**Kick-off: benchtop robot for BOD bottles**

Water laboratories still fill, stir and measure their oxygen-demand bottles by hand. They want a benchtop Cartesian robot that does it unattended. We expect to sell 40 a year, configured to order.

**The work**
- It handles 300 mL glass BOD bottles, 68 mm across and 132 mm high, with 24/29 ground necks. One load is at least 50 bottles, in carriers of 10 kg at most when full.
- It works on two neighbouring bottles at a time. Each gets dilution water at 900 mL/min and seed at 170 mL/min, is stirred at 1500 rpm, and has its dissolved oxygen read.
- A fill ends by itself, high enough for the stopper to trap no air.
- Duty is two loads a day, 250 days a year.
- Payload at the heads is 2 kg. Speeds are 300 mm/s sideways, 250 mm/s front to back and 100 mm/s vertically.

**The place**
- An island bench 1.8 m long and 1.2 m deep, with 1.8 m free above it. Robot and full load together weigh at most 120 kg.
- Humid air, and drips of salty dilution water. Staff load from the front and service it with hand tools.
- 230 V, 50 Hz, 240 W; IEC 61010-1.

**Safety**
- People reach in while it runs. Without added payload, the heads may press on a hand below them with no more than 15 N.
- The emergency stop cuts motor power within 0.5 s. The heads must not drop when power fails.

**Money and means**
- Build cost: €9,000 each, with no large tooling bill.
- We are a small instrument builder with a general machine shop. Welding, sheet metal, plastics, printing, casting, moulding, extrusion, gears, coating and circuit boards are all available locally, and motion parts come from catalogues.

# The design

**Two instruments through one neck**

The bottle decides more than anything else, so I start there. A 24/29 socket tapers 1:10, so its throat is 24 − 2.9 = 21.1 mm. An oxygen probe, a stirrer and two dosing tubes have to pass it together. Magnetic stirrers under the bottles would free the neck, but I would need one for each place on the deck. Two stirrers that travel with the heads do the same work.

I take a 12 mm optical probe, a 3 mm stirrer shaft and two needles of 3.2 mm. At the throat, probe and shaft stand only 9.4 mm apart. The probe's radius and that of the shaft's 9 mm coupling already add up to 10.5 mm, so parallel axes don't work. I lean the probe by 1.5° and the shaft by 3°, which puts them 16.5 mm apart at the holder. The set clears the glass by about 1.7 mm. Play of bottle and rack can take 1 mm of that.

Two level pins end the fill 6 mm under the rim. When the heads leave, they take out about 5.1 mL of immersed volume. Over some 410 mm² of neck the water falls 12 mm, to 18 mm under the rim. The stopper goes in 29 mm, so it still displaces water.

**Sixty bottles, loaded from the front**

Twelve full bottles weigh 6.4 kg, and a polypropylene rack adds about 1.1 kg. That is 7.5 kg. Eighteen would come to about 11 kg and break the limit. Five racks of 2 × 6 give 60 places. The two columns of pockets are 77 mm apart, the same as the two heads.

A bridge on a front and a rear beam would carry the heads without overhang. But the front beam stands where racks are lifted in, and it adds a second 1.2 m rail and its drive to a €9,000 machine. I choose one beam at the back, on two columns, with an arm that reaches forward over the deck.

The price is a tipping moment. At full reach with payload I estimate 7 kg of arm at 0.28 m, 2.7 kg of carriage and bar at 0.52 m, and 2.9 kg of heads and payload at 0.61 m from the rail. That makes 19 + 14 + 17 = 50 N m. A 42 mm wide profile rail with two blocks takes it as about 50 / 0.042 = 1,200 N on each side, shared by the blocks, which are rated in kilonewtons.

The beam has to resist twist, so its core is a closed aluminium box with J of about 1.1 × 10⁶ mm⁴. Midway between the columns it turns 25,000 × 218 / (26,000 × 1.1 × 10⁶) = 0.0002 rad, or 0.12 mm at the heads. An open channel with the same walls is some fifty times softer, and would give about 6 mm. The arm's spine is a 52 × 60 mm box for the same reason. Under 55 N at 500 mm it bends 55 × 500³ / (3 × 70,000 × 470,000) = 0.07 mm.

**Three drives**

Closed-loop steppers are enough for these speeds and cheaper than servos.

- X moves about 12.6 kg. At 1 m/s² that is 13 N, and I allow 17 N for seals and cable chain. A NEMA 23 motor on a 20-tooth, 5 mm pitch belt pulley gives 50 N, and needs 180 rpm for 300 mm/s.
- Y moves about 5.6 kg and needs some 15 N. A NEMA 17 on a 3 mm pitch belt gives 30 N, at 250 rpm.
- Z lifts 4.1 kg, so 40 N, or 44 N at 1 m/s². Its motor stays on the carriage and turns a module 1 pinion against teeth cut in the bar itself, which gives 58 N at 95 rpm for 100 mm/s. A self-locking screw would need no brake, but it adds a long part beside a bar that must pass through the arm anyway. So I take a power-off brake: 1.2 N m at 10 mm radius holds 120 N.

The pinion is brass and the bar is stainless. At 15,000 dips a year I want the small part to wear, not the bar.

Rubber buffers end every driven travel. X has a pair at each end, because the arm arrives with 0.5 × 12.6 × 0.3² = 0.57 J.

**A hand or a stopper under the heads**

Fixed to the bar, the heads would press with everything the Z motor has. So post, cross bar and both heads hang on a miniature guide by their own weight, about 0.9 kg, and rise up to 20 mm when they meet something. A sensor loses the post after 2.5 mm and stops Z. With the tips in its neck, a standing bottle's rim lifts the heads only about 13 mm, even at Z's lower stop. Tips that land on a stopper would need over 90 mm there, so Z's halt within the 20 mm has to be proved.

A clear polycarbonate guard hangs in front of the arm on four bent steel rods. The deck below it stays open for loading.

**Water kept away from the wiring**

The Y and Z motors' cables run in two chains, behind the beam and in the arm. Four hoses in the same chains would make them much larger and put water beside the motors. Hoses and probe leads instead go up a rod on the Z bar and over in a free loop to a mast, held up by five glass-fibre rods of 2 mm. The loop's top can't pass (1,400 + 982 + 834) / 2 = 1,608 mm above the bench.

The four bought peristaltic heads sit in two stacked modules beside the robot, one water and one seed pump for each probe head. Supply and safety relay are in the left column, board and axis drivers in the right one.

**What 40 a year allows**

Racks come to 200 a year. A mould for a 481 mm part would spend the tooling money on one piece, so they are milled from polypropylene plate. The probe holders are an awkward shape with leaning bores. At 80 a year they are sintered in PA12. Covers, columns and pump cases are laser-cut and folded; saddle, bulkhead, carriage and stops are milled or sawn from stock aluminium. Rails, belts, pulleys, motors, pumps and probes are bought.

The deck is 8 mm phenolic laminate, about 10 kg. A steel plate of that thickness weighs 55 kg and would break the bench limit. Where salt water drips I use mostly stainless steel, plastics and coated metal.

**Building and reaching it**

Frame and deck come first, then the columns, then the beam with its rail, motor and belt. The arm goes onto a saddle on the X blocks, over two dowels, one in a slot, so that it comes back square after it has been taken off. Tool strip, cross bar and probe holders are dowelled too, so a changed holder returns to its place. A hatch at the back of the beam comes off alone, for tensioning the X belt and reaching its home sensor. Every screw takes a hexagon key or a spanner.

**Check against the memo**

- Load: met, 60 bottles against 50, 7.5 kg a rack against 10. X passes the leftmost rack position by only 3.5 mm and the rightmost by 40 mm; Y has 41 and 50 mm to spare.
- Neck: it passes on paper, but with only 0.7 mm left when bottle and rack are at the end of their play. Careless teaching will touch glass. How far bought bottles' necks stand off centre isn't in that sum, and must be measured before release.
- Fill level: met by calculation for the stopper, 18 mm against its 29. But above the pins the neck takes only about 2.4 mL, or 0.16 s at 900 mL/min. The pump must halt within that time, which is to be tested, or the board must slow it before the water reaches the pins.
- Flows and stirring speed: met by the ratings of the bought parts. Flow through the long hoses is to be tested. So is the oxygen reading; the probe dips 34 mm into the full bottle.
- Payload and speeds: met on paper, with 50, 30 and 58 N against 30, 15 and 44 N. Drag of chains and loop is to be tested.
- Duty: pinion and belt wear are to be tested.
- Bench: met, on 1.8 by 1.2 m with 1.8 m above. With pumps it is 1.47 m long, and 0.98 m deep with the suction hoses. The loop stays under 1.61 m.
- Weight: met by estimate. 66 kg with twelve empty bottles becomes about 95 kg with sixty full ones, of 120 kg allowed.
- Supply: 230 V by the bought unit. Its 240 W are what it gives at 24 V; at full load it takes somewhat more from the mains. The pumps' shaft power is about 62 W at their rated torque; the total draw is to be measured. If it passes 240 W at the mains, the board must keep pumps and axes from running at once.
- IEC 61010-1: to be tested. The mains earth has its own nut on the stud.
- Pressing force: missed. The heads themselves press with about 9 N, from their weight; drag of hoses and guide is to be tested. The tool strip behind the heads doesn't float, and at Z's lower stop it leaves only 25 mm over the bottles, so a hand there meets the Z motor's full force. X and Y can still push sideways with up to 75 and 47 N. This must change before release: all three axes must halt before a hand from any side reaches them, and stand still as long as it is inside. What senses the hand or keeps it out, and how far from the arm, has to be worked out. At 1 m/s² X takes 0.3 s to halt from full speed. A hand at 2 m/s comes 0.6 m closer in that time, and the bench leaves only about 0.3 m in front of the arm. So light beams at the bench's edge need a much faster halt, and the other way is a closed hood with interlocked doors that stay locked until all three axes stand still. The model has neither: its deck is open, without an interlock.
- Stop: met by the relay's setting. The Z brake closes at once and motor power goes after 0.2 s, of 0.5 s allowed.
- Power failure: met, 120 N of brake against 40 N.
- Humidity and drips: materials mostly chosen for them; to be tested. The tool strip over the bottles is bare 7075 aluminium, and must be anodised.
- Cost: not costed. The parts have to be priced against the €9,000, and so do the extrusion dies for beam core and spine. The single beam, the steppers, the milled racks and the catalogue parts serve it.

design.py (build123d, millimetres) builds the pieces and their assembly, and ends with product, the parts list, where each made piece names the folder of its shop programs. Part 1 of 5:

FILE: design.py
"""SEAL 1200 for BOD: a benchtop Cartesian robot with two stirring probe heads and four dosing pumps."""

import math
from functools import cache
from typing import NamedTuple

from build123d import *


UP, DOWN, LEFT, RIGHT, FRONT, BACK = (0, 0, 1), (0, 0, -1), (-1, 0, 0), (1, 0, 0), (0, -1, 0), (0, 1, 0)
SIDES = (-1, 1)
LEAD_IN = 0.4  # chamfer on seats and journals
SHEET_T, BEND_R = 1.5, 1.5  # covers
PLATE_T, PLATE_R = 2, 2  # column shells, trough and light brackets
BRACKET_T, BRACKET_R = 3, 3
SEAT_DEPTH, SEAT_ROOM = 2, 1  # a rail lies in a milled groove, against its datum wall
DOWEL_D, DOWEL_L, DOWEL_SEAT, DOWEL_SLIP = 4, 10, 3.98, 4.02  # ISO 2338 pins
STANDOFF_STUD = 4.5  # hexagon standoffs M4

# ---- Deck, frame and feet
DECK_W, DECK_D, DECK_T, DECK_R, DECK_TOP = 1200, 736, 8, 40, 130
DECK_CABLE_D = 32
TUBE, TUBE_WALL, TUBE_R, RAIL_L = 50, 3, 3, 1074
REAR_RAIL_W, REAR_RAIL_Y = 80, 318
FRONT_RAIL_Y = -293
FRAME_TOP = DECK_TOP - DECK_T
FRAME_Z = FRAME_TOP - TUBE / 2
FRAME_BOTTOM = FRAME_TOP - TUBE
BEARER_Y0, BEARER_Y1 = FRONT_RAIL_Y + TUBE / 2, REAR_RAIL_Y - REAR_RAIL_W / 2
FOOT_D, FOOT_H, FOOT_STEM, FOOT_Y = 80, 18, 90, -226
RIVET_NUT_D, RIVET_NUT_L, RIVET_NUT_FLANGE = 13, 16, 2  # M10
FLUSH_NUT_D, FLUSH_NUT_L, WELD_NUT = 6, 10, (14, 6.5)  # rivet nuts M4, weld nuts M8
PLUG_CAP, PLUG_DEPTH = 3, 12
DUCT_D, STOP_DUCT_D, STOP_DUCT_X, ACCESS_D = 25, 16, -314, 15  # holes for cables and keys
BUSH_WALL, BUSH_FLANGE, BUSH_PRESS = 1, 1.5, 0.06  # cable bushes

# ---- Racks, locators and bottles
RACK_W, RACK_L, RACK_H, RACK_R, RACK_RIM, RACK_RECESS, RACK_FLOOR = 163, 453, 45, 20, 4, 10, 5
RACK_Y, RACK_PITCH = -73, 180
RACK_LEAD_IN = 3  # round its foot, so that it slides down between the locators
RACK_GROUPS = ((-420, 3), (280, 2))  # the first rack's place, and how many stand side by side
RACK_XS = [x + k * RACK_PITCH for x, n in RACK_GROUPS for k in range(n)]
POCKET_D, POCKET_CHAMFER, POCKET_PITCH_X, POCKET_PITCH_Y, POCKET_ROWS = 69, 1.5, 77, 74, 6
DRAIN_D = 48
GRIP_W, GRIP_OUT, GRIP_H, GRIP_ROOT_R, NOTCH_R, NOTCH_DEPTH = 88, 14, 20, 6, 11, 6
LOCATOR_H, LOCATOR_BACK, LOCATOR_R, LOCATOR_SINK = 15, 7, 1.5, 6.5
LOCATOR_PLAY_X, LOCATOR_PLAY_Y = 0.25, 0.5  # more along the rack, which grows with warmth
FRONT_LOCATOR_Y, FRONT_LOCATOR_L, FRONT_LOCATOR_HORN = -324, 47, 28
REAR_LOCATOR_Y, REAR_LOCATOR_L, REAR_LOCATOR_HORN = 110, 52, 16
HORN_SCREW, LEG_SCREW, REAR_LOCATOR_SCREW_YS = (15.5, 9), (0, 37), (13, 44)
BOTTLE_D, BOTTLE_H, BOTTLE_SHOULDER, BOTTLE_NECK_Z, BOTTLE_NECK_D, BOTTLE_LIP_D, BOTTLE_WALL = 68, 132, 70, 100, 32, 39, 2.5
BOTTLE_MOUTH, BOTTLE_FLARE = 29, 6
JOINT_D, JOINT_L, JOINT_TAPER = 24, 29, 10  # ISO 383 socket 24/29: the heads clear its 21.1 throat by 1.7, and bottle and rack have 1 of play
HOLDER_X, HOLDER_Y, HOLDER_W, HOLDER_D, HOLDER_H, HOLDER_LIP = 530, 240, 86, 37, 89, 9

# ---- Switch box: IEC 60947-5-1 devices in 22.3 holes
BOX_X, BOX_W, BOX_H, BOX_D, BOX_WALL, BOX_R, LID_T = -318.5, 137, 56, 43, 4, 5, 5
BOX_Z, BOX_Y = FRAME_TOP - BOX_H / 2, FRONT_RAIL_Y - TUBE / 2
LID_Y = BOX_Y - BOX_D - LID_T
LID_SCREW_X, LID_SCREW_Z, BOX_POST = 60.5, 20, 14
STOP_X, START_X, BUTTON_HOLE = -343, -293, 22.3
KEYWAY_W, KEYWAY_REACH = 3.2, 24.1  # against turning
KEYWAY_Y = KEYWAY_REACH - (BUTTON_HOLE + KEYWAY_W) / 2
SHROUD_ROOT_R, SHROUD_MOUTH_R, SHROUD_L, SHROUD_WALL, SHROUD_RISE = 34, 39, 46, 3, 11
SHROUD_CORNER_R, SHROUD_RIM_R, SHROUD_BLEND_R = 4, 1.2, 8
MUSHROOM_D, MUSHROOM_L, COLLAR_D, COLLAR_L = 38, 26, 33, 12
BEZEL_W, BEZEL_H, BEZEL_T, CONTACT_W, CONTACT_H, CONTACT_L = 28, 51, 9, 30, 40, 30

# ---- Columns
COLUMN_X, COLUMN_W, COLUMN_D, COLUMN_H = 300, 254, 97, 353
BEAM_Y = DECK_D / 2 - COLUMN_D  # the front of columns and beam
BEAM_Z = DECK_TOP + COLUMN_H
END_PLATE_T, END_PLATE_WINDOW = 5, (130, 62)
COLUMN_BOLT_X, COLUMN_BOLT_Y, BEAM_SCREW_X, BEAM_SCREW_YS = 105, 24, 82, (288, 334)
PANEL_FLANGE, PANEL_SCREW_Y, PANEL_SCREW_ZS = 27, 352, (30, 325)
PANEL_PLAY, PANEL_NUT_HEAD = 0.6, (7, 0.5)  # each side, for two coats and the scatter of the bends; the heads of its rivet nuts bridge it
PANEL_Y = DECK_D / 2 - SHEET_T  # the panels' inner face
SUPPLY, SUPPLY_AT, SUPPLY_HOLES = (115, 30, 215), (-52, 212), (50, 150)
INLET, INLET_AT, INLET_HOLES = (28, 45, 48), (-70, 50), 40  # IEC 60320 C14
EARTH_AT, COLUMN_EARTH_AT = (-15, 45), (-82, 40)  # each has an earth pad, 14 across, that is left bare of powder
TAG_T, EARTH_NUT_H, EARTH_STUD_L = 0.8, 3.2, 15  # tags and serrated washers are equally thick
DIN_L, DIN_AT = 100, (62, 150)  # EN 60715 rail 35 x 7.5
RELAY, RELAY_X, TERMINALS, TERMINALS_X = (35, 59, 90), 31, (26, 44, 56), 93.5
CONTACTOR, CONTACTOR_X, LIMITER, LIMITER_X = (18, 66, 85), 58, (12.5, 60, 90), 74
DRIVER, DRIVER_FLANGE, DRIVER_HOLES, DRIVER_PITCH, DRIVER_Z = (55, 21, 86), 3, 79, 70, 250
BOARD_W, BOARD_H, BOARD_T, BOARD_INSET, BOARD_Z, STANDOFF_H = 150, 100, 1.6, 5, 125, 8
SOCKET_XS, PC_SOCKET_X, SOCKET_Z, SOCKET_D, SOCKET_L, DSUB, DSUB_HOLES, DSUB_HOLE = (45, 72, 99), -75, 40, 12, 40, (19, 10.5), 25, 3.2
VENT, VENT_PITCH, VENT_COUNT, VENT_ZS, SUPPLY_VENT_X, CONTROL_VENT_X = (5, 24), 12, 7, (45, 318), 62, -10
BOARD_EDGE = 41  # the two rows of connectors
BOARD_PLUGS = {  # each connector's place along the board, and its row
    "X drive": (-53, 1), "Y drive": (-33, 1), "Z drive": (-13, 1), "X home": (6, 1), "Y home": (21, 1), "Z home": (36, 1), "Brake": (54, 1),
    "Supply": (-54, -1), "Switched": (-38, -1), "PC": (-23, -1), "Head": (1, -1), "Pumps 1": (29, -1), "Pumps 2": (51, -1),
}

# ---- Beam and X axis
BEAM_L, BEAM_D, BEAM_H = 1200, 80, 132
CORE_L, CORE_H, CORE_BOX, CORE_ROOF, CORE_FLANGE = 1190, 122, 40, 69, 8
CORE_FRONT_WALL, CORE_REAR_WALL, CORE_LIP_T, CORE_LIP_H = 4, 6, 5, 21
CORE_Y, CORE_Z = BEAM_Y + SHEET_T, BEAM_Z + SHEET_T
CORE_D = BEAM_D - 2 * SHEET_T
CORE_BACK, BACK_COVER_Y = CORE_Y + CORE_BOX, CORE_Y + CORE_D
LIP_SCREW_Z, LIP_SCREW_XS = CORE_Z + 14.5, (-470, -290, -110, 70, 243)
POST_XS = (-588, *LIP_SCREW_XS[:-1], 284, 310, 588)  # spacers between the belt's runs hold cover and hatch upright, and at both sides of their joint
HEM_L = 11
HATCH_X, HATCH_SCREW_X, COVER_GAP = 292, 450, 0.5
RISER_XS, RISER_Y, RISER_D = (270, 302, 334), 328, 22  # cable holes in the floor
CHAIN_WINDOW_X, CHAIN_WINDOW, CHAIN_WINDOW_Z = 225, (110, 12), 516


class Guide(NamedTuple):
    """A profile rail and its block."""

    rail_w: float
    rail_h: float
    pitch: float
    rows: tuple
    sink: float
    block_w: float
    block_l: float
    height: float
    gap: float
    holes: tuple
    depth: float


X_GUIDE = Guide(42, 15, 60, (-12, 12), 5.3, 62, 73, 27, 4, (32, 46), 6)  # wide size 27
Y_GUIDE = Guide(15, 10, 40, (0,), 4.5, 32, 59, 16, 4, (25, 25), 4)  # MGN15H
Z_GUIDE = Guide(12, 8, 25, (0,), 4.5, 27, 35, 13, 3, (15, 20), 3.5)  # MGN12C
FLOAT_GUIDE = Guide(9, 6.5, 20, (0,), 3.5, 20, 40, 10, 2, (16, 15), 3)  # MGN9H
X_RAIL_Y, X_RAIL_Z, X_RAIL_FIRST, X_RAIL_HOLES = 311, CORE_Z + CORE_H - SEAT_DEPTH, -575, 20
X_RAIL_XS = [X_RAIL_FIRST + k * X_GUIDE.pitch for k in range(X_RAIL_HOLES)]
END_STOP, END_STOP_HOLES, BUFFER_D, BUFFER_L = (36, 34, 10), (24, 22), 8, 6
X_STOP, X_STOP_X, X_STOP_Z, X_BUFFER_Y, X_BUFFER_Z = (30, 28, 21), 521.5, 580, 324, 570  # halts the heads short of the right guard rods
X_BUFFER_PITCH = 10  # a pair of buffers at each end takes the arm at full speed
X_SENSOR, X_SENSOR_AT, X_SENSOR_HOLES = (32, 20, 8), (2, -5), (3, 12)  # on the X stop, 2 from the drive plate
SENSOR_D, SENSOR_PITCH, SENSOR_L, SENSOR_GAP = 5, 0.5, 25, 0.5  # Y, Z and crash: each is passed sideways, and set by its thread


class Belt(NamedTuple):
    """A toothed belt, the pulley that drives it and the idler that turns it back; both have 20 teeth."""

    pitch: float
    teeth: int
    width: float
    back: float
    tooth: float
    clamped: int
    pulley_d: float
    flange_d: float
    hub_d: float
    shaft: float
    bearing: tuple
    screw: float
    washer: float = 0


PULLEY_TEETH, HUB_L, BEARING_W = 20, 7, 5
SEAT_PRESS, JOURNAL_PLAY = 0.01, 0.02  # the turning outer rings are pressed; the standing inner rings slide on, and are clamped
SLEEVE_COLLAR, SLEEVE_SHORT, SPACER_PLAY = 1, 0.2, 0.1
X_BELT = Belt(5, 462, 15, 1.7, 2.1, 7, 30.7, 36, 26, 8, (8, 10.6, 16), 5)  # HTD 5M, bearings 688
Y_BELT = Belt(3, 420, 9, 1.2, 1.2, 9, 18.3, 23, 22, 8, (5, 6.9, 11), 3, 0.5)  # HTD 3M, bearings 685
X_SPAN, Y_SPAN = ((belt.teeth - PULLEY_TEETH) * belt.pitch / 2 for belt in (X_BELT, Y_BELT))
X_PULLEY_X, X_BELT_Y, X_BELT_Z = -548, 329, 546
X_IDLER_X = X_PULLEY_X + X_SPAN
X_MOUNT_W, X_MOUNT_L, X_MOUNT_RING = 58, 35, 3.5
SLIDE, SLIDE_NOSE, SLIDE_SCREW_XS = (72, 6, 16), 10, (-49, -30)  # the belt jaw's screws pass over it
X_SLACK, Y_SLACK, TAKE_UP = 6, 4, 2  # how far a wheel slides in to fit its belt, and out to tension it
LUG, LUG_GAP, LUG_SCREW_ZS = (14, 8, 45), X_SLACK + 1, (-34, -24)
JAW_T, JAW_CAP_T, JAW_SCREW_GAP, JAW_SIDE_PLAY, JAW_TOOTH_PLAY = 10, 4, 3.2, 0.3, 0.1
X_JAW_L, Y_JAW_L = (belt.clamped * belt.pitch + 1 for belt in (X_BELT, Y_BELT))
TROUGH_X0, TROUGH_X1, TROUGH_D, TROUGH_H, TROUGH_LIP = -512, 284, 74, 131, 23
MAST_W, MAST_T, MAST_Z0, MAST_TOP, MAST_CLIP_Z, MAST_SCREW_ZS = 30, 8, 488, 833, 753, (497, 595)
STAY_D, STAY_Z = 12, 541  # ties the mast to the core, between the belt's runs
MAST_X, MAST_Y = TROUGH_X1 - MAST_W / 2, BEAM_Y + BEAM_D + TROUGH_D - PLATE_T
CAP_W, CAP_H, CAP_L, CAP_BORE, CAP_BORE_AT, CAP_R = 50, 20, 36, 18, 22, 2
CAP_MAST_SCREWS, CAP_ROD_SCREWS, CAP_MOUTH = 15, 10, 0.75
CARRIER_RODS, CARRIER_ROD_D, CARRIER_D, CARRIER_FREE, CARRIER_AT = 5, 2, 5.4, 1400, 15  # the bundle that holds the overhead loop up
FERRULE_SEAT, FERRULE_D, FERRULE_L, FERRULE_BORE, FERRULE_GROOVE = 8, 7.9, 16, 5.5, (7.1, 4)
CLIP, CLIP_FOOT = (11, 12, 15), 3


class Chain(NamedTuple):
    """A cable chain: its inside width, where its separator stands, and the pitch of its end links' screws."""

    inside: float
    separator: float
    screws: float


X_CHAIN, Y_CHAIN = Chain(30, -1.6, 16), Chain(20, 0, 11)
LINK_L, LINK_H, LINK_WALL, LINK_FLOOR, LINK_COMB = 20, 15, 4, 2.4, 10
X_CHAIN_Y, X_CHAIN_R, X_CHAIN_FIXED_X, X_CHAIN_MOVING_X = 376, 38, 130, -292

# ---- Guard
GUARD_W, GUARD_H, GUARD_T, GUARD_R, GUARD_Y, GUARD_Z, GUARD_HOLE = 1200, 198, 5, 25, -353, 708, 7
ROD_D, ROD_X, ROD_ZS, ROD_RISE, ROD_STRAIGHT, ROD_BEND_R = 10, 584, (516, 576), 161, 144, 20
ROD_THREAD, WASHER_T = 14, 1.6
ROD_FLATS, ROD_SOCKET, ROD_SOCKET_R = 8, (8.05, 10.3), 2.1  # two flats key each rod in the core's front wall, and it seats on the rear one
ROD_FLATS_L = CORE_BOX - CORE_REAR_WALL + 0.5

# ---- Arm and Y axis
ARM_X, ARM_W, ARM_Z, ARM_TOP, ARM_BACK = -314, 152, 615, 788, 398
SEAM_Y, NOSE_Y, NOSE_ANGLE, NOSE_R, NOSE_CORNER_R = -278, -330, 14, 230, 20
SLOT_X, SLOT_W, SLOT_Y0, SLOT_Y1 = -262, 30, -302, 272
NOTCH_Y, NOTCH_Z, STOP_NOTCH_W, STOP_NOTCH_Z = 265, 632, 38, 643
COVER_SCREW_ZS = (644, 759)
BRUSH_W, BRUSH_T, BRUSH_LAP, BRUSH_PARTED = 38, 1, 4, (-202, -171)
SADDLE_W, SADDLE_T, SADDLE_Y0, SADDLE_NOTCH_X, SADDLE_SINK = 146, 10, 262, -296, 5.4
SADDLE_Z = X_RAIL_Z + X_GUIDE.height
X_BLOCK_XS = [ARM_X + s * (X_GUIDE.block_l + 1) / 2 for s in SIDES]
DRIVE_X, DRIVE_Y, DRIVE_W, DRIVE_T, DRIVE_SCREWS = -262.5, 343.5, 40, 3, 14.5  # it runs 3 from the back cover
SPINE_X, SPINE_W, SPINE_H, SPINE_WALL, SPINE_RAIL_WALL, SPINE_GUSSET, SPINE_PORT = -326, 52, 60, 4, 8, 7, 5.5
SPINE_Y0, SPINE_Y1, SPINE_Z = -263, 388, SADDLE_Z + SADDLE_T
SPINE_MID, SPINE_TOP, SPINE_RIGHT = SPINE_Z + SPINE_H / 2, SPINE_Z + SPINE_H, SPINE_X + SPINE_W / 2
Y_RAIL_X = SPINE_RIGHT - SEAT_DEPTH
SPINE_BOLT_XS, SPINE_BOLT_YS, SPINE_DUCT_Y = (-334, -322), (274, 377), 368
DOWEL_YS, DOWEL_SLOT = (288, 362), (7, 7)  # square the arm to the X rail
WALL_T, WALL_SKIN, WALL_POCKET_R = 10, 3, 7  # bulkhead and back plate
WALL_W = ARM_W - 2 * SHEET_T - 0.2
BULKHEAD_WINDOWS, BACK_PLATE_POCKETS = ((-34, 126, 46, 58), (38, 110, 40, 90)), ((0, 140, 116, 38), (38, 81, 40, 62))  # middle and size
FLOOR_POST_YS, FLOOR_GAP, FLOOR_SLOT_Y, SPACER_D = (-225, 0, 225), 0.5, -259, 8
Y_RAIL_Y, Y_RAIL_L, Y_RAIL_HOLES, Y_BLOCK_Y = 41, 530, 13, -145
Y_PULLEY_Y, Y_BELT_X, Y_BELT_Z = 354, -297.5, 762
Y_IDLER_Y = Y_PULLEY_Y - Y_SPAN
Y_MOTOR_X, Y_BRACKET_W, Y_BRACKET_FOOT, Y_TAB, Y_TAB_Z = -308, 46, 38, (24, 22), 724
IDLER_BLOCK = (12, 27, 24)
Y_STOP, Y_STOP_Y, Y_BUFFER_Z, Y_SENSOR_Y, Y_SENSOR_Z = (26, 12, 38), 314, 671.5, 298, 694  # the corners of the sensor's nut stay 1.9 over the block
Y_CHAIN_X, Y_CHAIN_FIXED_Y, Y_CHAIN_Z = -370.5, 180, 704
HANGER_W, HANGER_SCREW_ZS = 24, (640, 654)
TIE_FACE_X, TIE_TOP, TIE_ZS, TIE_SLOT = -253, 627, (596, 620), (3, 5)  # the hanger's upright, to which the cables are tied under and over the back cover's hem
TIE_W, TIE_T, TIE_SPANS = 3.6, 1, {3: (361.5, 373), 6: (376, 390)}  # from where to where the ties reach, by their cables' diameter

# ---- Y carriage and Z axis
CARRIAGE_T, CARRIAGE_Y0, CARRIAGE_Y1, CARRIAGE_Z0, CARRIAGE_Z1, MOTOR_RECESS = 8, -216, -112, 650, 784, 4
CARRIAGE_X = Y_RAIL_X + Y_GUIDE.height
CARRIAGE_FACE = CARRIAGE_X + CARRIAGE_T
TAIL_Y, TAIL_W = -126, 24  # where belt jaw and chain bracket sit
BAR_W, BAR_D, BAR_Y0, BAR_Z0, BAR_Z1 = 12, 24, -198, 517, 822
BAR_X0 = CARRIAGE_FACE + Z_GUIDE.height
BAR_X = BAR_X0 + BAR_W / 2
Z_RAIL_Y, Z_RAIL_Z, Z_RAIL_L, Z_RAIL_HOLES, Z_BLOCK_SPREAD = -190, 682.5, 275, 11, 40
MODULE, PINION_TEETH, PRESSURE_ANGLE, BACKLASH, PINION_HUB_D, PINION_HUB_L, PINION_BORE = 1, 20, 20, 0.15, 16, 11, 8.02
PINION_Y, PINION_Z = BAR_Y0 + BAR_D - MODULE + MODULE * PINION_TEETH / 2, 726
RACK_GAPS = range(-43, 15)  # tooth gaps, counted from the one at the pinion
Z_STOP, Z_STOP_Y, Z_STOP_Z, Z_SENSOR_Z = (26, 11, 30), -210, 715, 690
DATUM_D, DATUM_SEAT, DATUM_L = 3, 2.98, 10  # ISO 2338 pins behind the Z rail and before its blocks set the mesh of the rack
RAIL_DATUM_OUT, RAIL_DATUM_PITCH, BLOCK_DATUM_OUT, BLOCK_DATUM_PITCH = 2.5, 225, 4, 86
Z_RANGE = (-30, 122)
DOG_D, DOG_SEAT, DOG_L, DOG_DEPTH = 5, 4.98, 24, 8  # ISO 2338 pins
DOG_ZS = [Z_STOP_Z + s * (Z_STOP[2] / 2 + BUFFER_L + DOG_D / 2) - end for s, end in zip((1, -1), Z_RANGE)]
STRIP, STRIP_Y, STRIP_Z0, STRIP_SPARE_Z = (5, 22, 221), -186, 322, 500
STRIP_JOINT, STRIP_JOINT_Z = (10, 14), 530  # screws at two corners, dowels at the others
POST, POST_Y0, POST_Z0, POST_CORNER_R, POST_EDGE_R = (21, 18, 139), -202, 325, 4, 1.5
POST_BACK, POST_SINK = (8, 121), 3  # behind the strip it is deeper, by so much and so high
# Post, cross bar and heads hang on the strip by their own 9 N, and rise on a guide when they meet something. The crash sensor loses the post's
# lower end after 2.5, and from full speed Z has halted within 7 more; a broken lead reads as a crash
FLOAT, FLOAT_GAP, FLOAT_SIDE_ROOM, FLOAT_POCKET_R = 20, 1, 0.5, 3
FLOAT_RAIL_Y, FLOAT_RAIL_Z, FLOAT_RAIL_L, FLOAT_RAIL_HOLES, FLOAT_SCREW_GRIP = -189, 402.5, 75, 4, 7.5
FLOAT_DATUM_L, FLOAT_DATUM_OUT, FLOAT_DATUM_PITCH = 6, 1.5, 67  # two pins set the rail upright; the block passes over them
STRIP_FACE = BAR_X0 - STRIP[0]
POST_X0 = STRIP_FACE - FLOAT_GAP - POST[0]
CROSS_BAR, CROSS_BAR_Z = (93, 8, 40), 347
CROSS_SCREW_ZS, CROSS_DOWEL_ZS = (343, 355), (336.5, 361.5)  # the same for the post and for each holder
CABLE_ROD_W, CABLE_ROD_T, CABLE_ROD_X, CABLE_ROD_Y, CABLE_ROD_R = 14, 3, -227, -186, 4
CABLE_ROD_Z0, CABLE_ROD_Z1, CABLE_ROD_TOP, CABLE_ROD_SCREW_ZS, CABLE_ROD_FOOT_Z = 408, 791, 866, (798, 816), 418
ROD_CAP_Z, CLIP_ZS, ROD_SPARE_ZS = 850, [456 + 101 * k for k in range(4)], (631, 642, 721)
JUNCTION, JUNCTION_FLANGE, JUNCTION_Z = (18, 24, 40), 1.5, 366

# ---- Probe heads, about the bottle's axis at the holder's underside
HEAD_XS, HEAD_Y, HEAD_Z = [-260 + s * POCKET_PITCH_X / 2 for s in SIDES], -258, 328
PROBE_D, PROBE_TIP, PROBE_BORE = 12, 101, 12.2
PROBE_AXIS = Pos(-5, 0, 0) * Rot(0, -1.5, 0)  # probe and stirrer lean together to pass one neck
STIRRER_AXIS = Pos(11.5, 0, 0) * Rot(0, 3, 0)
SLEEVE_W, SLEEVE_H, SLEEVE_FRONT, SLEEVE_BACK, SLEEVE_ARM_H = 16, 76, 15, 13, 40
HOUSING, HOUSING_R, HOUSING_WINDOW, HOUSING_ROOF = (28, 30, 65), 9, (17, 24), 3
STIRRER_CAN, STIRRER_CAN_R, STIRRER_HOLES, STIRRER_SEAM_Z = (26, 26, 59), 9, 17, 9
SHAFT_D, SHAFT_TIP, SHAFT_TOP, PADDLE_L, COUPLING_D, COUPLING_L = 3, 122, 51, 14, 9, 18
PROBE_COLLAR, PROBE_COLLAR_Y, COLLAR_SCREW_Y = (24, 42, 14), 4, 18
TUBE_GUIDE, TUBE_GUIDE_X, TUBE_GUIDE_Z, GUIDE_SLOT = (31, 40, 9), 3.5, -44, (13.4, 5.6)
NEEDLE_D, NEEDLE_WALL, NEEDLE_AT, NEEDLE_TOP, NEEDLE_L, NEEDLE_TIP, NEEDLE_BEND, NEEDLE_R = 3.2, 0.3, (4.2, 8.6), -22, 90, 6, 15, 12
NEEDLE_LEAN, NEEDLE_TURN = 1.5, 15  # both toward the bottle's axis: the needles close up to the probe's end, and their tips stand beside the paddle
LEVEL_ATS, LEVEL_D, LEVEL_L, LEVEL_SLEEVE = [(10, s * 6) for s in SIDES], 1.5, 32, (5, 12)  # the fill ends 6 under the rim, so that the stopper traps no air
HOSE_D, HOSE_AT, GLUE_PLAY = 4, (4, 9), 0.1  # hose of 3 bore, pushed over the needle
WATER_HOSE_D, REDUCER_Z, REDUCER_COLLAR, BARB_L = 7, 96, 3, 9  # hose of 5 bore, down to the head

# ---- Pump modules
CASE_X, CASE_Y, CASE_W, CASE_D, CASE_H, CASE_R, CASE_FOOT = 760, 195, 220, 178, 118, 20, (16, 8)
CASE_FOOT_AT, CASE_FLANGE, HOOD_SCREW_Z, HOOD_SCREW_YS, HOOD_PLAY = (84, 14), 18, 11, (30, 148), 0.1
PUMP_X, PUMP_Z, PUMP_D, PUMP_L, PUMP_BOSS_D, PUMP_EYE = 60.5, 58, 77, 39, 13, 11
PUMP_BOSSES, PUMP_BLENDS = [(s * 33, z) for s in SIDES for z in (26, -14)], (2, 16)  # the upper bosses stand proud, the lower ones run into the body
PUMP_DRIVER_Y = 115


class Stepper(NamedTuple):
    """A hybrid stepper to NEMA ICS 16; the tail holds encoder and brake."""

    frame: float
    length: float
    tail: float
    pilot: float
    holes: float
    shaft: float
    reach: float


X_MOTOR = Stepper(57, 56, 20, 38.1, 47.14, 8, 24)
Y_MOTOR = Stepper(42, 40, 18, 22, 31, 8, 24)
Z_MOTOR = Stepper(42, 60, 43, 22, 31, 8, 26)
PUMP_MOTOR = Stepper(57, 56, 0, 38.1, 47.14, 8, 21)
MOTOR_FLANGE = 5
X_MOUNT_BORE, Z_REGISTER = X_MOTOR.pilot + 0.1, Z_MOTOR.pilot + 0.04


# ---- Where the pieces stand
def facing(way, point, across=None):
    """A place at point whose z axis looks that way."""
    return Plane(point, x_dir=across, z_dir=way).location


def seats(way, points):
    return [facing(way, point) for point in points]


def square(pitch_a, pitch_b=None):
    return [(a * pitch_a / 2, b * (pitch_b or pitch_a) / 2) for a in SIDES for b in SIDES]


def row(count, pitch):
    return [(k - (count - 1) / 2) * pitch for k in range(count)]


DECK_AT = Pos(0, 0, FRAME_TOP)
FRONT_RAIL_AT, REAR_RAIL_AT = Pos(0, FRONT_RAIL_Y, FRAME_Z), Pos(0, REAR_RAIL_Y, FRAME_Z)
BEARERS = [Pos(s * COLUMN_X, BEARER_Y0, FRAME_Z) for s in SIDES]
FEET = [(s * COLUMN_X, y) for y in (FOOT_Y, REAR_RAIL_Y) for s in SIDES]
RACKS = [Pos(x, RACK_Y, DECK_TOP) for x in RACK_XS]
POCKETS = [(x, y) for x in row(2, POCKET_PITCH_X) for y in row(POCKET_ROWS, POCKET_PITCH_Y)]
LOCATOR_XS = {  # by the sides on which they have a rack
    (1,): [x - RACK_PITCH / 2 for x, n in RACK_GROUPS],
    (-1,): [x + (n - 0.5) * RACK_PITCH for x, n in RACK_GROUPS],
    SIDES: [x + (k + 0.5) * RACK_PITCH for x, n in RACK_GROUPS for k in range(n - 1)],
}
FRONT_LOCATORS = {sides: [Pos(x, FRONT_LOCATOR_Y, DECK_TOP) for x in xs] for sides, xs in LOCATOR_XS.items()}
REAR_LOCATORS = {sides: [Pos(x, REAR_LOCATOR_Y, DECK_TOP) for x in xs] for sides, xs in LOCATOR_XS.items()}
REAR_HOLDER_AT = Pos(HOLDER_X, HOLDER_Y, DECK_TOP)
BOX_AT, LID_AT = facing(FRONT, (BOX_X, BOX_Y, BOX_Z), RIGHT), facing(FRONT, (BOX_X, LID_Y + LID_T, BOX_Z), RIGHT)
STOP_AT, START_AT = (facing(FRONT, (x, LID_Y, BOX_Z), RIGHT) for x in (STOP_X, START_X))
COLUMNS = [Pos(s * COLUMN_X, BEAM_Y, DECK_TOP) for s in SIDES]
END_PLATES = [column * Pos(0, PLATE_T, z) for column in COLUMNS for z in (0, COLUMN_H - END_PLATE_T)]
SUPPLY_PANEL_AT, CONTROL_PANEL_AT = [facing(FRONT, (s * COLUMN_X, PANEL_Y, DECK_TOP), RIGHT) for s in SIDES]
DRIVERS = [CONTROL_PANEL_AT * Pos(x, DRIVER_Z) for x in row(3, DRIVER_PITCH)]
BOARD_AT = CONTROL_PANEL_AT * Pos(0, BOARD_Z, STANDOFF_H - SHEET_T)
BOARD_HOLES = square(BOARD_W - 2 * BOARD_INSET, BOARD_H - 2 * BOARD_INSET)
CORE_AT, BEAM_COVER_AT = Pos(0, CORE_Y, CORE_Z), Pos(0, BEAM_Y, BEAM_Z)
BACK_COVER_AT, TROUGH_AT = Pos(0, BACK_COVER_Y, CORE_Z), Pos(TROUGH_X0, BEAM_Y + BEAM_D, BEAM_Z)
BEAM_POSTS = seats(BACK, [(x, CORE_BACK, X_BELT_Z) for x in POST_XS])
X_RAIL_AT = Pos(0, X_RAIL_Y, X_RAIL_Z)
X_BLOCKS = [Pos(x, X_RAIL_Y, X_RAIL_Z) for x in X_BLOCK_XS]
END_STOPS = [Pos(x, X_RAIL_Y, X_RAIL_Z + X_GUIDE.rail_h) * Rot(0, 0, turn) for x, turn in ((X_RAIL_XS[0], 0), (X_RAIL_XS[-1], 180))]
X_MOTOR_AT = facing(FRONT, (X_PULLEY_X, CORE_BACK + X_MOUNT_L, X_BELT_Z), RIGHT)
X_PULLEY_AT = facing(FRONT, (X_PULLEY_X, X_BELT_Y, X_BELT_Z), RIGHT)
X_IDLER_AT = facing(BACK, (X_IDLER_X, X_BELT_Y, X_BELT_Z), RIGHT)
SLIDE_AT = Pos(X_IDLER_X, CORE_BACK, X_BELT_Z)
LUG_AT = SLIDE_AT * Pos(SLIDE_NOSE - SLIDE[0] - LUG_GAP - LUG[0] / 2, 0, 0)
X_JAW_AT = Pos(DRIVE_X, X_BELT_Y, X_BELT_Z + X_BELT.pulley_d / 2 + X_BELT.back)
DRIVE_AT = Pos(DRIVE_X, DRIVE_Y, X_JAW_AT.position.Z)
X_STOP_AT = facing(BACK, (X_STOP_X, CORE_BACK, X_STOP_Z), RIGHT)
X_SENSOR_PLACE = X_STOP_AT * Pos(*X_SENSOR_AT, X_STOP[2])
MAST_AT = Pos(MAST_X, MAST_Y, MAST_Z0)
CAPS = [facing(BACK, (MAST_X, MAST_Y, MAST_TOP - CAP_H / 2 + 1), LEFT), facing(RIGHT, (CABLE_ROD_X, CABLE_ROD_Y, ROD_CAP_Z), BACK)]
FERRULES = [cap * facing(BACK, (CARRIER_AT, CAP_H / 2 - FERRULE_L, CAP_BORE_AT)) for cap in CAPS]
CLIPS = [facing(BACK, (MAST_X, MAST_Y, MAST_CLIP_Z), LEFT), *(facing(RIGHT, (CABLE_ROD_X, CABLE_ROD_Y, z), BACK) for z in CLIP_ZS)]
GUARD_AT = facing(FRONT, (0, GUARD_Y, GUARD_Z), RIGHT)
RODS = [Pos(s * ROD_X, BEAM_Y, z) for s in SIDES for z in ROD_ZS]

SADDLE_AT, SPINE_AT = Pos(ARM_X, X_RAIL_Y, SADDLE_Z), Pos(SPINE_X, SPINE_Y0, SPINE_MID)
DOWELS = [Pos(SPINE_X, y, SPINE_Z + SPINE_WALL - DOWEL_L) for y in DOWEL_YS]
BULKHEAD_AT, BACK_PLATE_AT = (facing(FRONT, (ARM_X, y, ARM_Z), RIGHT) for y in (SPINE_Y0, ARM_BACK))
ARM_AT = Pos(ARM_X, 0, ARM_Z)
BRUSH_AT = Pos(SLOT_X, 0, ARM_TOP - SHEET_T - BRUSH_T)
Y_RAIL_AT, Y_BLOCK_AT = (facing(RIGHT, (Y_RAIL_X, y, SPINE_MID), BACK) for y in (Y_RAIL_Y, Y_BLOCK_Y))
Y_MOTOR_AT = facing(RIGHT, (Y_MOTOR_X, Y_PULLEY_Y, Y_BELT_Z), BACK)
Y_BRACKET_AT = Pos(Y_MOTOR_X, Y_PULLEY_Y, SPINE_TOP)
Y_PULLEY_AT = facing(LEFT, (Y_BELT_X, Y_PULLEY_Y, Y_BELT_Z), BACK)  # hub outward, so that the belt runs close to the motor's bearing
Y_IDLER_AT = facing(RIGHT, (Y_BELT_X, Y_IDLER_Y, Y_BELT_Z), BACK)
IDLER_BLOCK_AT = Pos(Y_BELT_X - Y_BELT.width / 2 - 3 - IDLER_BLOCK[0] / 2, SPINE_Y0, Y_BELT_Z)
Y_STOP_AT = Pos(SPINE_RIGHT, Y_STOP_Y, SPINE_MID)
Y_JAW_AT = Pos(Y_BELT_X, TAIL_Y, Y_BELT_Z - Y_BELT.pulley_d / 2 - Y_BELT.back) * Rot(0, 0, 90) * Rot(180, 0, 0)
X_CHAIN_LOW = BEAM_Z + PLATE_T
X_CHAIN_HIGH = X_CHAIN_LOW + 2 * X_CHAIN_R
LINKS = [
    Pos(X_CHAIN_FIXED_X, X_CHAIN_Y, X_CHAIN_LOW),
    Pos(X_CHAIN_MOVING_X, X_CHAIN_Y, X_CHAIN_HIGH),
    Pos(Y_CHAIN_X, Y_CHAIN_FIXED_Y, ARM_Z + SHEET_T) * Rot(0, 0, 90),
    Pos(Y_CHAIN_X, TAIL_Y, Y_CHAIN_Z) * Rot(0, 0, 90) * Rot(180, 0, 0),
]
LINK_CHAINS = (X_CHAIN, X_CHAIN, Y_CHAIN, Y_CHAIN)
HANGER_AT = Pos(X_CHAIN_MOVING_X, ARM_BACK, X_CHAIN_HIGH)
TIES = {d: [Pos(TIE_FACE_X, sum(span) / 2, z) for z in TIE_ZS] for d, span in TIE_SPANS.items()}
CHAIN_BRACKET_AT = Pos(CARRIAGE_X, TAIL_Y, Y_CHAIN_Z)

CARRIAGE_AT = facing(RIGHT, (CARRIAGE_X, PINION_Y, PINION_Z), BACK)
Z_MOTOR_AT = CARRIAGE_AT * Pos(0, 0, MOTOR_RECESS) * Rot(0, 0, 90)
PINION_AT = facing(RIGHT, (BAR_X0, PINION_Y, PINION_Z), BACK)
Z_RAIL_AT, *Z_BLOCKS = (facing(LEFT, (BAR_X0, Z_RAIL_Y, z), UP) for z in (Z_RAIL_Z, PINION_Z - Z_BLOCK_SPREAD, PINION_Z + Z_BLOCK_SPREAD))
Z_STOP_AT = Pos(CARRIAGE_FACE, Z_STOP_Y, Z_STOP_Z)
BAR_AT = Pos(BAR_X, BAR_Y0, BAR_Z0)
DOGS = seats(FRONT, [(BAR_X, BAR_Y0 + DOG_DEPTH, z) for z in DOG_ZS])
RAIL_DATUMS = seats(RIGHT, [(BAR_X0 - RAIL_DATUM_OUT, Z_RAIL_Y + (Z_GUIDE.rail_w + DATUM_D) / 2, Z_RAIL_Z + z) for z in row(2, RAIL_DATUM_PITCH)])
BLOCK_DATUMS = seats(LEFT, [(CARRIAGE_FACE + BLOCK_DATUM_OUT, Z_RAIL_Y - (Z_GUIDE.block_w + DATUM_D) / 2, PINION_Z + z) for z in row(2, BLOCK_DATUM_PITCH)])
STRIP_AT, POST_AT = Pos(BAR_X0 - STRIP[0] / 2, STRIP_Y, STRIP_Z0), facing(FRONT, (POST_X0 + POST[0] / 2, POST_Y0 + POST[1], POST_Z0), RIGHT)
FLOAT_RAIL_AT, FLOAT_BLOCK_AT = (facing(LEFT, (STRIP_FACE, FLOAT_RAIL_Y, z), UP) for z in (FLOAT_RAIL_Z, FLOAT_RAIL_Z - FLOAT / 2))
FLOAT_DATUMS = seats(RIGHT, [(STRIP_FACE - FLOAT_DATUM_OUT, FLOAT_RAIL_Y + (FLOAT_GUIDE.rail_w + DATUM_D) / 2, FLOAT_RAIL_Z + z) for z in row(2, FLOAT_DATUM_PITCH)])
CRASH_SENSOR_AT = facing(LEFT, (STRIP_FACE - FLOAT_GAP + SENSOR_GAP, STRIP_Y, POST_Z0 + SENSOR_D / 2))
CROSS_BAR_Y = POST_Y0 - CROSS_BAR[1]
CROSS_BAR_AT = Pos(sum(HEAD_XS) / 2 + PROBE_AXIS.position.X, CROSS_BAR_Y + CROSS_BAR[1] / 2, CROSS_BAR_Z)
CROSS_JOINT_X, HOLDER_JOINT_XS = (POST_X0 + STRIP_FACE - FLOAT_GUIDE.height) / 2, [x + PROBE_AXIS.position.X for x in HEAD_XS]
# Two dowels locate each screwed joint from the bar to the heads. Each is pressed into the strip or the cross bar, and looks into its slip hole.
BAR_DOWELS = seats(RIGHT, [(BAR_X0 - DOWEL_L / 2, STRIP_Y - s * STRIP_JOINT[0] / 2, STRIP_JOINT_Z + s * STRIP_JOINT[1] / 2) for s in SIDES])
CROSS_DOWELS = seats(BACK, [(CROSS_JOINT_X, POST_Y0 - DOWEL_L / 2, z) for z in CROSS_DOWEL_ZS])
HOLDER_DOWELS = seats(FRONT, [(x, CROSS_BAR_Y + DOWEL_L / 2, z) for x in HOLDER_JOINT_XS for z in CROSS_DOWEL_ZS])
CABLE_ROD_AT = Pos(BAR_X0 + BAR_W, CABLE_ROD_Y, CABLE_ROD_Z1)
JUNCTION_AT = facing(RIGHT, (BAR_X0, STRIP_Y, JUNCTION_Z), BACK)
HEADS = [Pos(x, HEAD_Y, HEAD_Z) for x in HEAD_XS]
PROBES, STIRRERS = [head * PROBE_AXIS for head in HEADS], [head * STIRRER_AXIS for head in HEADS]
ROD_FOOT_AT = facing(RIGHT, (BAR_X0, CABLE_ROD_Y, CABLE_ROD_FOOT_Z))
ROD_FOOT_L = CABLE_ROD_X - CABLE_ROD_T - BAR_X0
NEEDLES = [probe * Pos(NEEDLE_AT[0], s * NEEDLE_AT[1], NEEDLE_TOP) * Rot(-s * NEEDLE_LEAN, 0, -s * NEEDLE_TURN) for probe in PROBES for s in SIDES]
COUPLINGS = [stirrer * Pos(0, 0, SHAFT_TOP - COUPLING_L / 2) for stirrer in STIRRERS]
COUPLING_SEATS = seats(FRONT, [(0, -COUPLING_D / 2, COUPLING_L / 2 + z) for z in row(2, COUPLING_L / 2)])
LEVEL_PINS = [probe * Pos(x, y, TUBE_GUIDE_Z + TUBE_GUIDE[2]) for probe in PROBES for x, y in LEVEL_ATS]
REDUCERS = [probe * Pos(HOSE_AT[0], -HOSE_AT[1], REDUCER_Z) for probe in PROBES]

CARRIAGE_MID = CARRIAGE_X + CARRIAGE_T / 2
FRONT_X_BUFFERS, REAR_X_BUFFERS = (
    [END_STOPS[0] * facing(RIGHT, (END_STOP[0] / 2, y, END_STOP[2] / 2)), facing(LEFT, (X_STOP_X, X_BUFFER_Y + y, X_BUFFER_Z))] for y in row(2, X_BUFFER_PITCH))
BUFFERS = [
    *FRONT_X_BUFFERS,
    facing(BACK, (CARRIAGE_MID, SPINE_Y0, Y_BUFFER_Z)),
    facing(FRONT, (CARRIAGE_MID, Y_STOP_Y, Y_BUFFER_Z)),
    *(facing((0, 0, s), (BAR_X, Z_STOP_Y, Z_STOP_Z + s * Z_STOP[2] / 2)) for s in (1, -1)),
    *REAR_X_BUFFERS,
]
X_RANGE = (X_RAIL_XS[0] + END_STOP[0] / 2 + BUFFER_L + X_GUIDE.block_l / 2 - X_BLOCK_XS[0], X_STOP_X - BUFFER_L - X_JAW_L / 2 - DRIVE_X)
Y_RANGE = (SPINE_Y0 + BUFFER_L - CARRIAGE_Y0, Y_STOP_Y - BUFFER_L - CARRIAGE_Y1)
SENSORS = [  # the sensing faces
    facing(RIGHT, (CARRIAGE_X - SENSOR_GAP, Y_SENSOR_Y, Y_SENSOR_Z)),
    facing(RIGHT, (BAR_X - DOG_D / 2 - SENSOR_GAP, Z_STOP_Y, Z_SENSOR_Z)),
]
SENSOR_NUTS = [
    facing(RIGHT, (SPINE_RIGHT, Y_SENSOR_Y, Y_SENSOR_Z), BACK),
    facing(RIGHT, (CARRIAGE_FACE, Z_STOP_Y, Z_SENSOR_Z), UP),
    facing(RIGHT, (BAR_X0, STRIP_Y, CRASH_SENSOR_AT.position.Z), BACK),
]

CASES = [Pos(CASE_X, CASE_Y, CASE_FOOT[1] + k * (CASE_H + CASE_FOOT[1])) for k in range(2)]
CASE_FEET = [case * Pos(s * CASE_FOOT_AT[0], y, 0) for case in CASES for s in SIDES for y in (CASE_FOOT_AT[1], CASE_D - CASE_FOOT_AT[1])]
PUMPS = [case * facing(FRONT, (s * PUMP_X, 0, PUMP_Z), RIGHT) for case in CASES for s in SIDES]
PUMP_MOTORS = [pump * Pos(0, 0, -SHEET_T) for pump in PUMPS]
PUMP_DRIVERS = [case * Pos(s * PUMP_X, PUMP_DRIVER_Y, SHEET_T) for case in CASES for s in SIDES]
SOCKETS = [
    *(CONTROL_PANEL_AT * facing(DOWN, (x, SOCKET_Z, -SHEET_T)) for x in SOCKET_XS),
    *(case * facing(BACK, (0, CASE_D, SOCKET_Z)) for case in CASES),
]

# A cable bush's place is the mouth of its hole, looking out.
STOP_BUSH_AT = facing(FRONT, (STOP_DUCT_X, BOX_Y - BOX_WALL, FRAME_Z))
SPINE_BUSHES = [facing((s, 0, 0), (SPINE_X + s * SPINE_W / 2, SPINE_DUCT_Y, SPINE_MID)) for s in SIDES]
RAIL_BUSHES = [*seats(UP, [(s * COLUMN_X, REAR_RAIL_Y, FRAME_TOP) for s in SIDES]), facing(BACK, (-COLUMN_X, BEARER_Y1 + TUBE_WALL, FRAME_Z))]
RISER_BUSHES = seats(DOWN, [(x, RISER_Y, BEAM_Z) for x in RISER_XS])
WINDOW_AT = facing(BACK, (CHAIN_WINDOW_X, BACK_COVER_Y + SHEET_T, CHAIN_WINDOW_Z), RIGHT)


# ---- Fasteners. A seat is the middle of the face under a head, its z axis toward the head
PITCH = {3: 0.5, 4: 0.7, 5: 0.8, 6: 1, 8: 1.25, 10: 1.5}
CLEARANCE = {3: 3.4, 4: 4.5, 5: 5.5, 6: 6.6, 8: 9}  # ISO 273 medium
COUNTERBORE = {3: 6.5, 4: 8, 5: 9.5, 6: 11}
CAP_HEAD = {3: 5.5, 4: 7, 5: 8.5, 6: 10, 8: 13}
BUTTON_HEAD = {3: (5.7, 1.65), 4: (7.6, 2.2), 5: (9.5, 2.75), 6: (10.5, 3.3)}
KEY = {3: 2.5, 4: 3, 5: 4, 6: 5, 8: 6}
SMALL_KEY = {3: 2, 4: 2.5, 5: 3, 6: 4}
CLINCH = {3: (4.2, 6.3, 1.5), 4: (5.4, 7.9, 2)}  # hole, body, height
HEX_HEAD = {4: (7, 2.8)}  # across flats, height
CAP, BUTTON, SUNK, SET, HEX = "ISO4762", "ISO7380", "ISO10642", "ISO4026", "ISO4017"


class Screws(NamedTuple):
    standard: str
    size: int
    length: float
    seats: list


def rail_seats(place, guide, xs):
    return [place * Pos(x, y, guide.rail_h - guide.sink) for x in xs for y in guide.rows]


def block_seats(places, guide, grip):
    return [place * Pos(x, y, guide.height + grip) for place in places for x, y in square(*guide.holes)]


def jaw_seats(place, belt):
    """Between the last two grooves at each end."""
    return [place * facing(DOWN, (x, y, -belt.back - JAW_CAP_T)) for x, y in square((belt.clamped - 2) * belt.pitch, belt.width + 2 * JAW_SCREW_GAP)]


def hub_seat(place, belt):
    return place * facing(BACK, (belt.shaft / 2 + 3.3, 3.5, -belt.width / 2 - 2 - HUB_L / 2))


def idler_width(belt):
    return belt.width + 4


def idler_seat(place, belt):
    return place * Pos(0, 0, idler_width(belt) / 2 + belt.washer)


def front_locator_holes(sides):
    return [(s * HORN_SCREW[0], HORN_SCREW[1]) for s in sides] + [LEG_SCREW] * (len(sides) == 1)


SPINE_PORTS = [(x - SEAT_DEPTH / 2, z) for x, z in square(SPINE_W - SEAT_DEPTH - 2 * SPINE_PORT, SPINE_H - 2 * SPINE_PORT)]

BACK_COVER_FACE = BACK_COVER_Y + SHEET_T
SCREWS = {
    "Deck screw": Screws(SUNK, 4, 16, seats(UP, [*((s * COLUMN_X, y, DECK_TOP) for s in SIDES for y in (-150, 70)), *((x, FRONT_RAIL_Y + 8, DECK_TOP) for x in RACK_XS)])),
    "Locator screw": Screws(CAP, 4, 16, [
        *(place * Pos(x, y, LOCATOR_H - LOCATOR_SINK) for sides, places in FRONT_LOCATORS.items() for place in places for x, y in front_locator_holes(sides)),
        *(place * Pos(0, y, LOCATOR_H - LOCATOR_SINK) for places in REAR_LOCATORS.values() for place in places for y in REAR_LOCATOR_SCREW_YS)]),
    "Rear holder screw": Screws(BUTTON, 4, 10, [REAR_HOLDER_AT * Pos(s * 24, -16, SHEET_T) for s in SIDES]),
    "Switch box screw": Screws(BUTTON, 4, 12, [BOX_AT * Pos(s * 50, FRAME_Z - BOX_Z, BOX_WALL) for s in SIDES]),
    "Switch lid screw": Screws(BUTTON, 4, 16, [LID_AT * Pos(x, y, LID_T) for x, y in square(2 * LID_SCREW_X, 2 * LID_SCREW_Z)]),
    "Column bolt": Screws(CAP, 8, 25, seats(DOWN, [(s * COLUMN_X + x, REAR_RAIL_Y + y, FRAME_TOP - TUBE_WALL) for s in SIDES for x, y in square(2 * COLUMN_BOLT_X, 2 * COLUMN_BOLT_Y)])),
    "Beam screw": Screws(CAP, 6, 16, seats(DOWN, [(s * COLUMN_X + k * BEAM_SCREW_X, y, BEAM_Z - END_PLATE_T) for s in SIDES for k in SIDES for y in BEAM_SCREW_YS])),
    "Panel screw": Screws(BUTTON, 4, 12, [facing((k, 0, 0), (s * COLUMN_X + k * COLUMN_W / 2, PANEL_SCREW_Y, DECK_TOP + z)) for s in SIDES for k in SIDES for z in PANEL_SCREW_ZS]),
    "Supply screw": Screws(BUTTON, 4, 6, [SUPPLY_PANEL_AT * Pos(SUPPLY_AT) * facing(DOWN, (x, y, -SHEET_T)) for x, y in square(*SUPPLY_HOLES)]),
    "Inlet screw": Screws(BUTTON, 3, 8, [SUPPLY_PANEL_AT * Pos(INLET_AT) * facing(DOWN, (x, 0, -SHEET_T - 3)) for x in row(2, INLET_HOLES)]),
    "Earth screw": Screws(BUTTON, 4, 6, [COLUMNS[0] * Pos(*COLUMN_EARTH_AT, END_PLATE_T + 3 * TAG_T)]),
    "Board screw": Screws(BUTTON, 3, 6, [BOARD_AT * Pos(x, y, BOARD_T) for x, y in BOARD_HOLES]),
    "PC socket screw": Screws(BUTTON, 3, 6, [CONTROL_PANEL_AT * facing(DOWN, (PC_SOCKET_X + x, SOCKET_Z, -SHEET_T - 1)) for x in row(2, DSUB_HOLES)]),
    "X rail screw": Screws(CAP, 4, 16, rail_seats(X_RAIL_AT, X_GUIDE, X_RAIL_XS[1:-1])),
    "End stop screw": Screws(CAP, 4, 30, [stop * Pos(0, y, END_STOP[2] - 4.4) for stop in END_STOPS for y in X_GUIDE.rows]),
    "X stop screw": Screws(CAP, 4, 25, [X_STOP_AT * Pos(X_STOP[0] - 6, y, X_STOP[2] - 4.4) for y in row(2, 16)]),
    "X sensor screw": Screws(BUTTON, 3, 16, [X_SENSOR_PLACE * Pos(x, 0, X_SENSOR[2]) for x in X_SENSOR_HOLES]),
    "X motor screw": Screws(CAP, 4, 50, [X_MOTOR_AT * facing(DOWN, (x, y, -MOTOR_FLANGE)) for x, y in square(X_MOTOR.holes)]),
    "Pulley clamp screw": Screws(CAP, 3, 8, [hub_seat(X_PULLEY_AT, X_BELT), hub_seat(Y_PULLEY_AT, Y_BELT)]),
    "X idler screw": Screws(BUTTON, X_BELT.screw, 25, [idler_seat(X_IDLER_AT, X_BELT)]),
    "Idler slide screw": Screws(CAP, 4, 12, [SLIDE_AT * facing(BACK, (x, SLIDE[1], 0)) for x in SLIDE_SCREW_XS]),
    "Tension lug screw": Screws(CAP, 4, 16, [LUG_AT * facing(BACK, (0, LUG[1], z)) for z in LUG_SCREW_ZS]),
    "X tension screw": Screws(SET, 4, 25, [SLIDE_AT * facing(LEFT, (SLIDE_NOSE - SLIDE[0] - 25, 4, 0))]),
    "X jaw screw": Screws(BUTTON, 3, 12, jaw_seats(X_JAW_AT, X_BELT)),
    "Drive plate screw": Screws(CAP, 4, 12, seats(BACK, [(DRIVE_X + s * DRIVE_SCREWS, DRIVE_Y + DRIVE_T, SADDLE_Z + SADDLE_T / 2) for s in SIDES])),
    "Drive jaw screw": Screws(SUNK, 3, 12, [DRIVE_AT * facing(BACK, (s * 6, DRIVE_T, JAW_T / 2 + 1)) for s in SIDES]),
    "Back cover screw": Screws(BUTTON, 4, 8, seats(BACK, [(x, BACK_COVER_FACE, X_BELT_Z) for x in POST_XS])),
    "Back cover lip screw": Screws(BUTTON, 4, 8, seats(BACK, [(HATCH_SCREW_X, BACK_COVER_FACE, LIP_SCREW_Z)])),
    "Trough screw": Screws(BUTTON, 4, 10, seats(BACK, [(x, BACK_COVER_FACE + PLATE_T, LIP_SCREW_Z) for x in LIP_SCREW_XS])),
    "Mast screw": Screws(BUTTON, 4, 10, seats(BACK, [(MAST_X, MAST_Y + PLATE_T, z) for z in MAST_SCREW_ZS])),
    "Mast stay screw": Screws(CAP, 6, 120, seats(BACK, [(MAST_X, MAST_Y + PLATE_T, STAY_Z)])),
    "Mast cap screw": Screws(BUTTON, 3, 16, [CAPS[0] * facing(DOWN, (x, 0, -MAST_T)) for x in row(2, CAP_MAST_SCREWS)]),
    "Rod cap screw": Screws(BUTTON, 3, 10, [CAPS[1] * facing(DOWN, (0, y, -CABLE_ROD_T)) for y in row(2, CAP_ROD_SCREWS)]),
    "Ferrule set screw": Screws(SET, 3, 6, [cap * facing(RIGHT, (CARRIER_AT + FERRULE_GROOVE[0] / 2 + 6, 0, CAP_BORE_AT)) for cap in CAPS]),
    "Clip screw": Screws(BUTTON, 3, 6, [clip * Pos(0, 0, CLIP_FOOT) for clip in CLIPS]),
    "Chain link screw": Screws(SUNK, 3, 10, [link * Pos(0, y, LINK_FLOOR) for link, chain in zip(LINKS, LINK_CHAINS) for y in row(2, chain.screws)]),
    "Guard rod screw": Screws(CAP, 6, 16, [rod * facing(BACK, (0, CORE_BACK - BEAM_Y, 0)) for rod in RODS]),
    "Guard screw": Screws(BUTTON, 6, 20, [rod * facing(FRONT, (0, GUARD_Y - BEAM_Y - GUARD_T - WASHER_T, ROD_RISE)) for rod in RODS]),
    "Saddle screw": Screws(BUTTON, 6, 10, block_seats(X_BLOCKS, X_GUIDE, SADDLE_T - SADDLE_SINK)),
    "Spine bolt": Screws(CAP, 5, 16, seats(UP, [(x, y, SPINE_Z + SPINE_WALL) for x in SPINE_BOLT_XS for y in SPINE_BOLT_YS])),
    "Bulkhead screw": Screws(CAP, 4, 20, [SPINE_AT * facing(FRONT, (x, -WALL_T, z)) for x, z in SPINE_PORTS]),
    "Back plate screw": Screws(CAP, 4, 20, [SPINE_AT * facing(BACK, (x, ARM_BACK - SPINE_Y0, z)) for x, z in SPINE_PORTS]),
    "Arm cover screw": Screws(BUTTON, 4, 8, [facing((s, 0, 0), (ARM_X + s * ARM_W / 2, y, z)) for s in SIDES for y in (SPINE_Y0 - WALL_T / 2, ARM_BACK - WALL_T / 2) for z in COVER_SCREW_ZS]),
    "Arm floor screw": Screws(BUTTON, 4, 35, seats(DOWN, [(SPINE_X, y, ARM_Z) for y in FLOOR_POST_YS])),
    "Hanger screw": Screws(BUTTON, 4, 10, seats(BACK, [(X_CHAIN_MOVING_X, ARM_BACK + BRACKET_T, z) for z in HANGER_SCREW_ZS])),
    "Y rail screw": Screws(CAP, 3, 12, rail_seats(Y_RAIL_AT, Y_GUIDE, row(Y_RAIL_HOLES, Y_GUIDE.pitch))),
    "Y block screw": Screws(CAP, 3, 8, block_seats([Y_BLOCK_AT], Y_GUIDE, CARRIAGE_T - 3.4)),
    "Y motor screw": Screws(CAP, 3, 6, [Y_MOTOR_AT * Pos(x, y, BRACKET_T) for x, y in square(Y_MOTOR.holes)]),
    "Y bracket screw": Screws(HEX, 4, 8, [Y_BRACKET_AT * Pos(-18, y, BRACKET_T) for y in (-13, 6)]),
    "Y tension screw": Screws(CAP, 3, 25, [facing(BACK, (Y_MOTOR_X - 14, ARM_BACK, Y_TAB_Z))]),
    "Y idler screw": Screws(BUTTON, Y_BELT.screw, 20, [idler_seat(Y_IDLER_AT, Y_BELT)]),
    "Idler block screw": Screws(CAP, 4, 16, [IDLER_BLOCK_AT * facing(FRONT, (0, -WALL_T, z)) for z in row(2, 13)]),
    "Y stop screw": Screws(CAP, 4, 35, [Y_STOP_AT * facing(RIGHT, (Y_STOP[0], Y_STOP[1] / 2, z)) for z in row(2, 26)]),
    "Y jaw screw": Screws(CAP, 3, 12, jaw_seats(Y_JAW_AT, Y_BELT)),
    "Carriage jaw screw": Screws(CAP, 3, 16, seats(RIGHT, [(CARRIAGE_FACE, TAIL_Y + y, Y_JAW_AT.position.Z - JAW_T / 2) for y in row(2, 8)])),
    "Chain bracket screw": Screws(CAP, 3, 8, [CHAIN_BRACKET_AT * facing(LEFT, (-PLATE_T, y, 18)) for y in row(2, 12)]),
    "Z block screw": Screws(CAP, 3, 8, block_seats(Z_BLOCKS, Z_GUIDE, CARRIAGE_T - 3)),
    "Z motor screw": Screws(CAP, 3, 8, [Z_MOTOR_AT * Pos(x, y, CARRIAGE_T - MOTOR_RECESS) for x, y in square(Z_MOTOR.holes)]),
    "Z stop screw": Screws(CAP, 3, 12, [Z_STOP_AT * facing(LEFT, (3.2 - CARRIAGE_T, 0, z)) for z in row(2, 16)]),
    "Z rail screw": Screws(CAP, 3, 8, rail_seats(Z_RAIL_AT, Z_GUIDE, row(Z_RAIL_HOLES, Z_GUIDE.pitch))),
    "Pinion set screw": Screws(SET, 3, 4, [PINION_AT * facing(RIGHT, (Z_MOTOR.shaft / 2 - 0.5 + 4, 0, -PINION_HUB_L / 2))]),
    "Tool strip screw": Screws(CAP, 5, 10, seats(LEFT, [(BAR_X0 - STRIP[0], STRIP_Y + s * STRIP_JOINT[0] / 2, STRIP_JOINT_Z + s * STRIP_JOINT[1] / 2) for s in SIDES])),
    "Float rail screw": Screws(CAP, 3, 6, rail_seats(FLOAT_RAIL_AT, FLOAT_GUIDE, row(FLOAT_RAIL_HOLES, FLOAT_GUIDE.pitch))),
    "Tool post screw": Screws(CAP, 3, 10, block_seats([FLOAT_BLOCK_AT], FLOAT_GUIDE, FLOAT_SCREW_GRIP)),
    "Cross bar screw": Screws(CAP, 4, 30, seats(BACK, [(CROSS_JOINT_X, POST_Y0 + POST[1] + POST_BACK[0] - POST_SINK, z) for z in CROSS_SCREW_ZS])),
    "Cable rod screw": Screws(BUTTON, 3, 8, seats(RIGHT, [(BAR_X0 + BAR_W + CABLE_ROD_T, CABLE_ROD_Y, z) for z in CABLE_ROD_SCREW_ZS])),
    "Rod foot screw": Screws(BUTTON, 4, 8, [facing(RIGHT, (CABLE_ROD_X, CABLE_ROD_Y, CABLE_ROD_FOOT_Z))]),
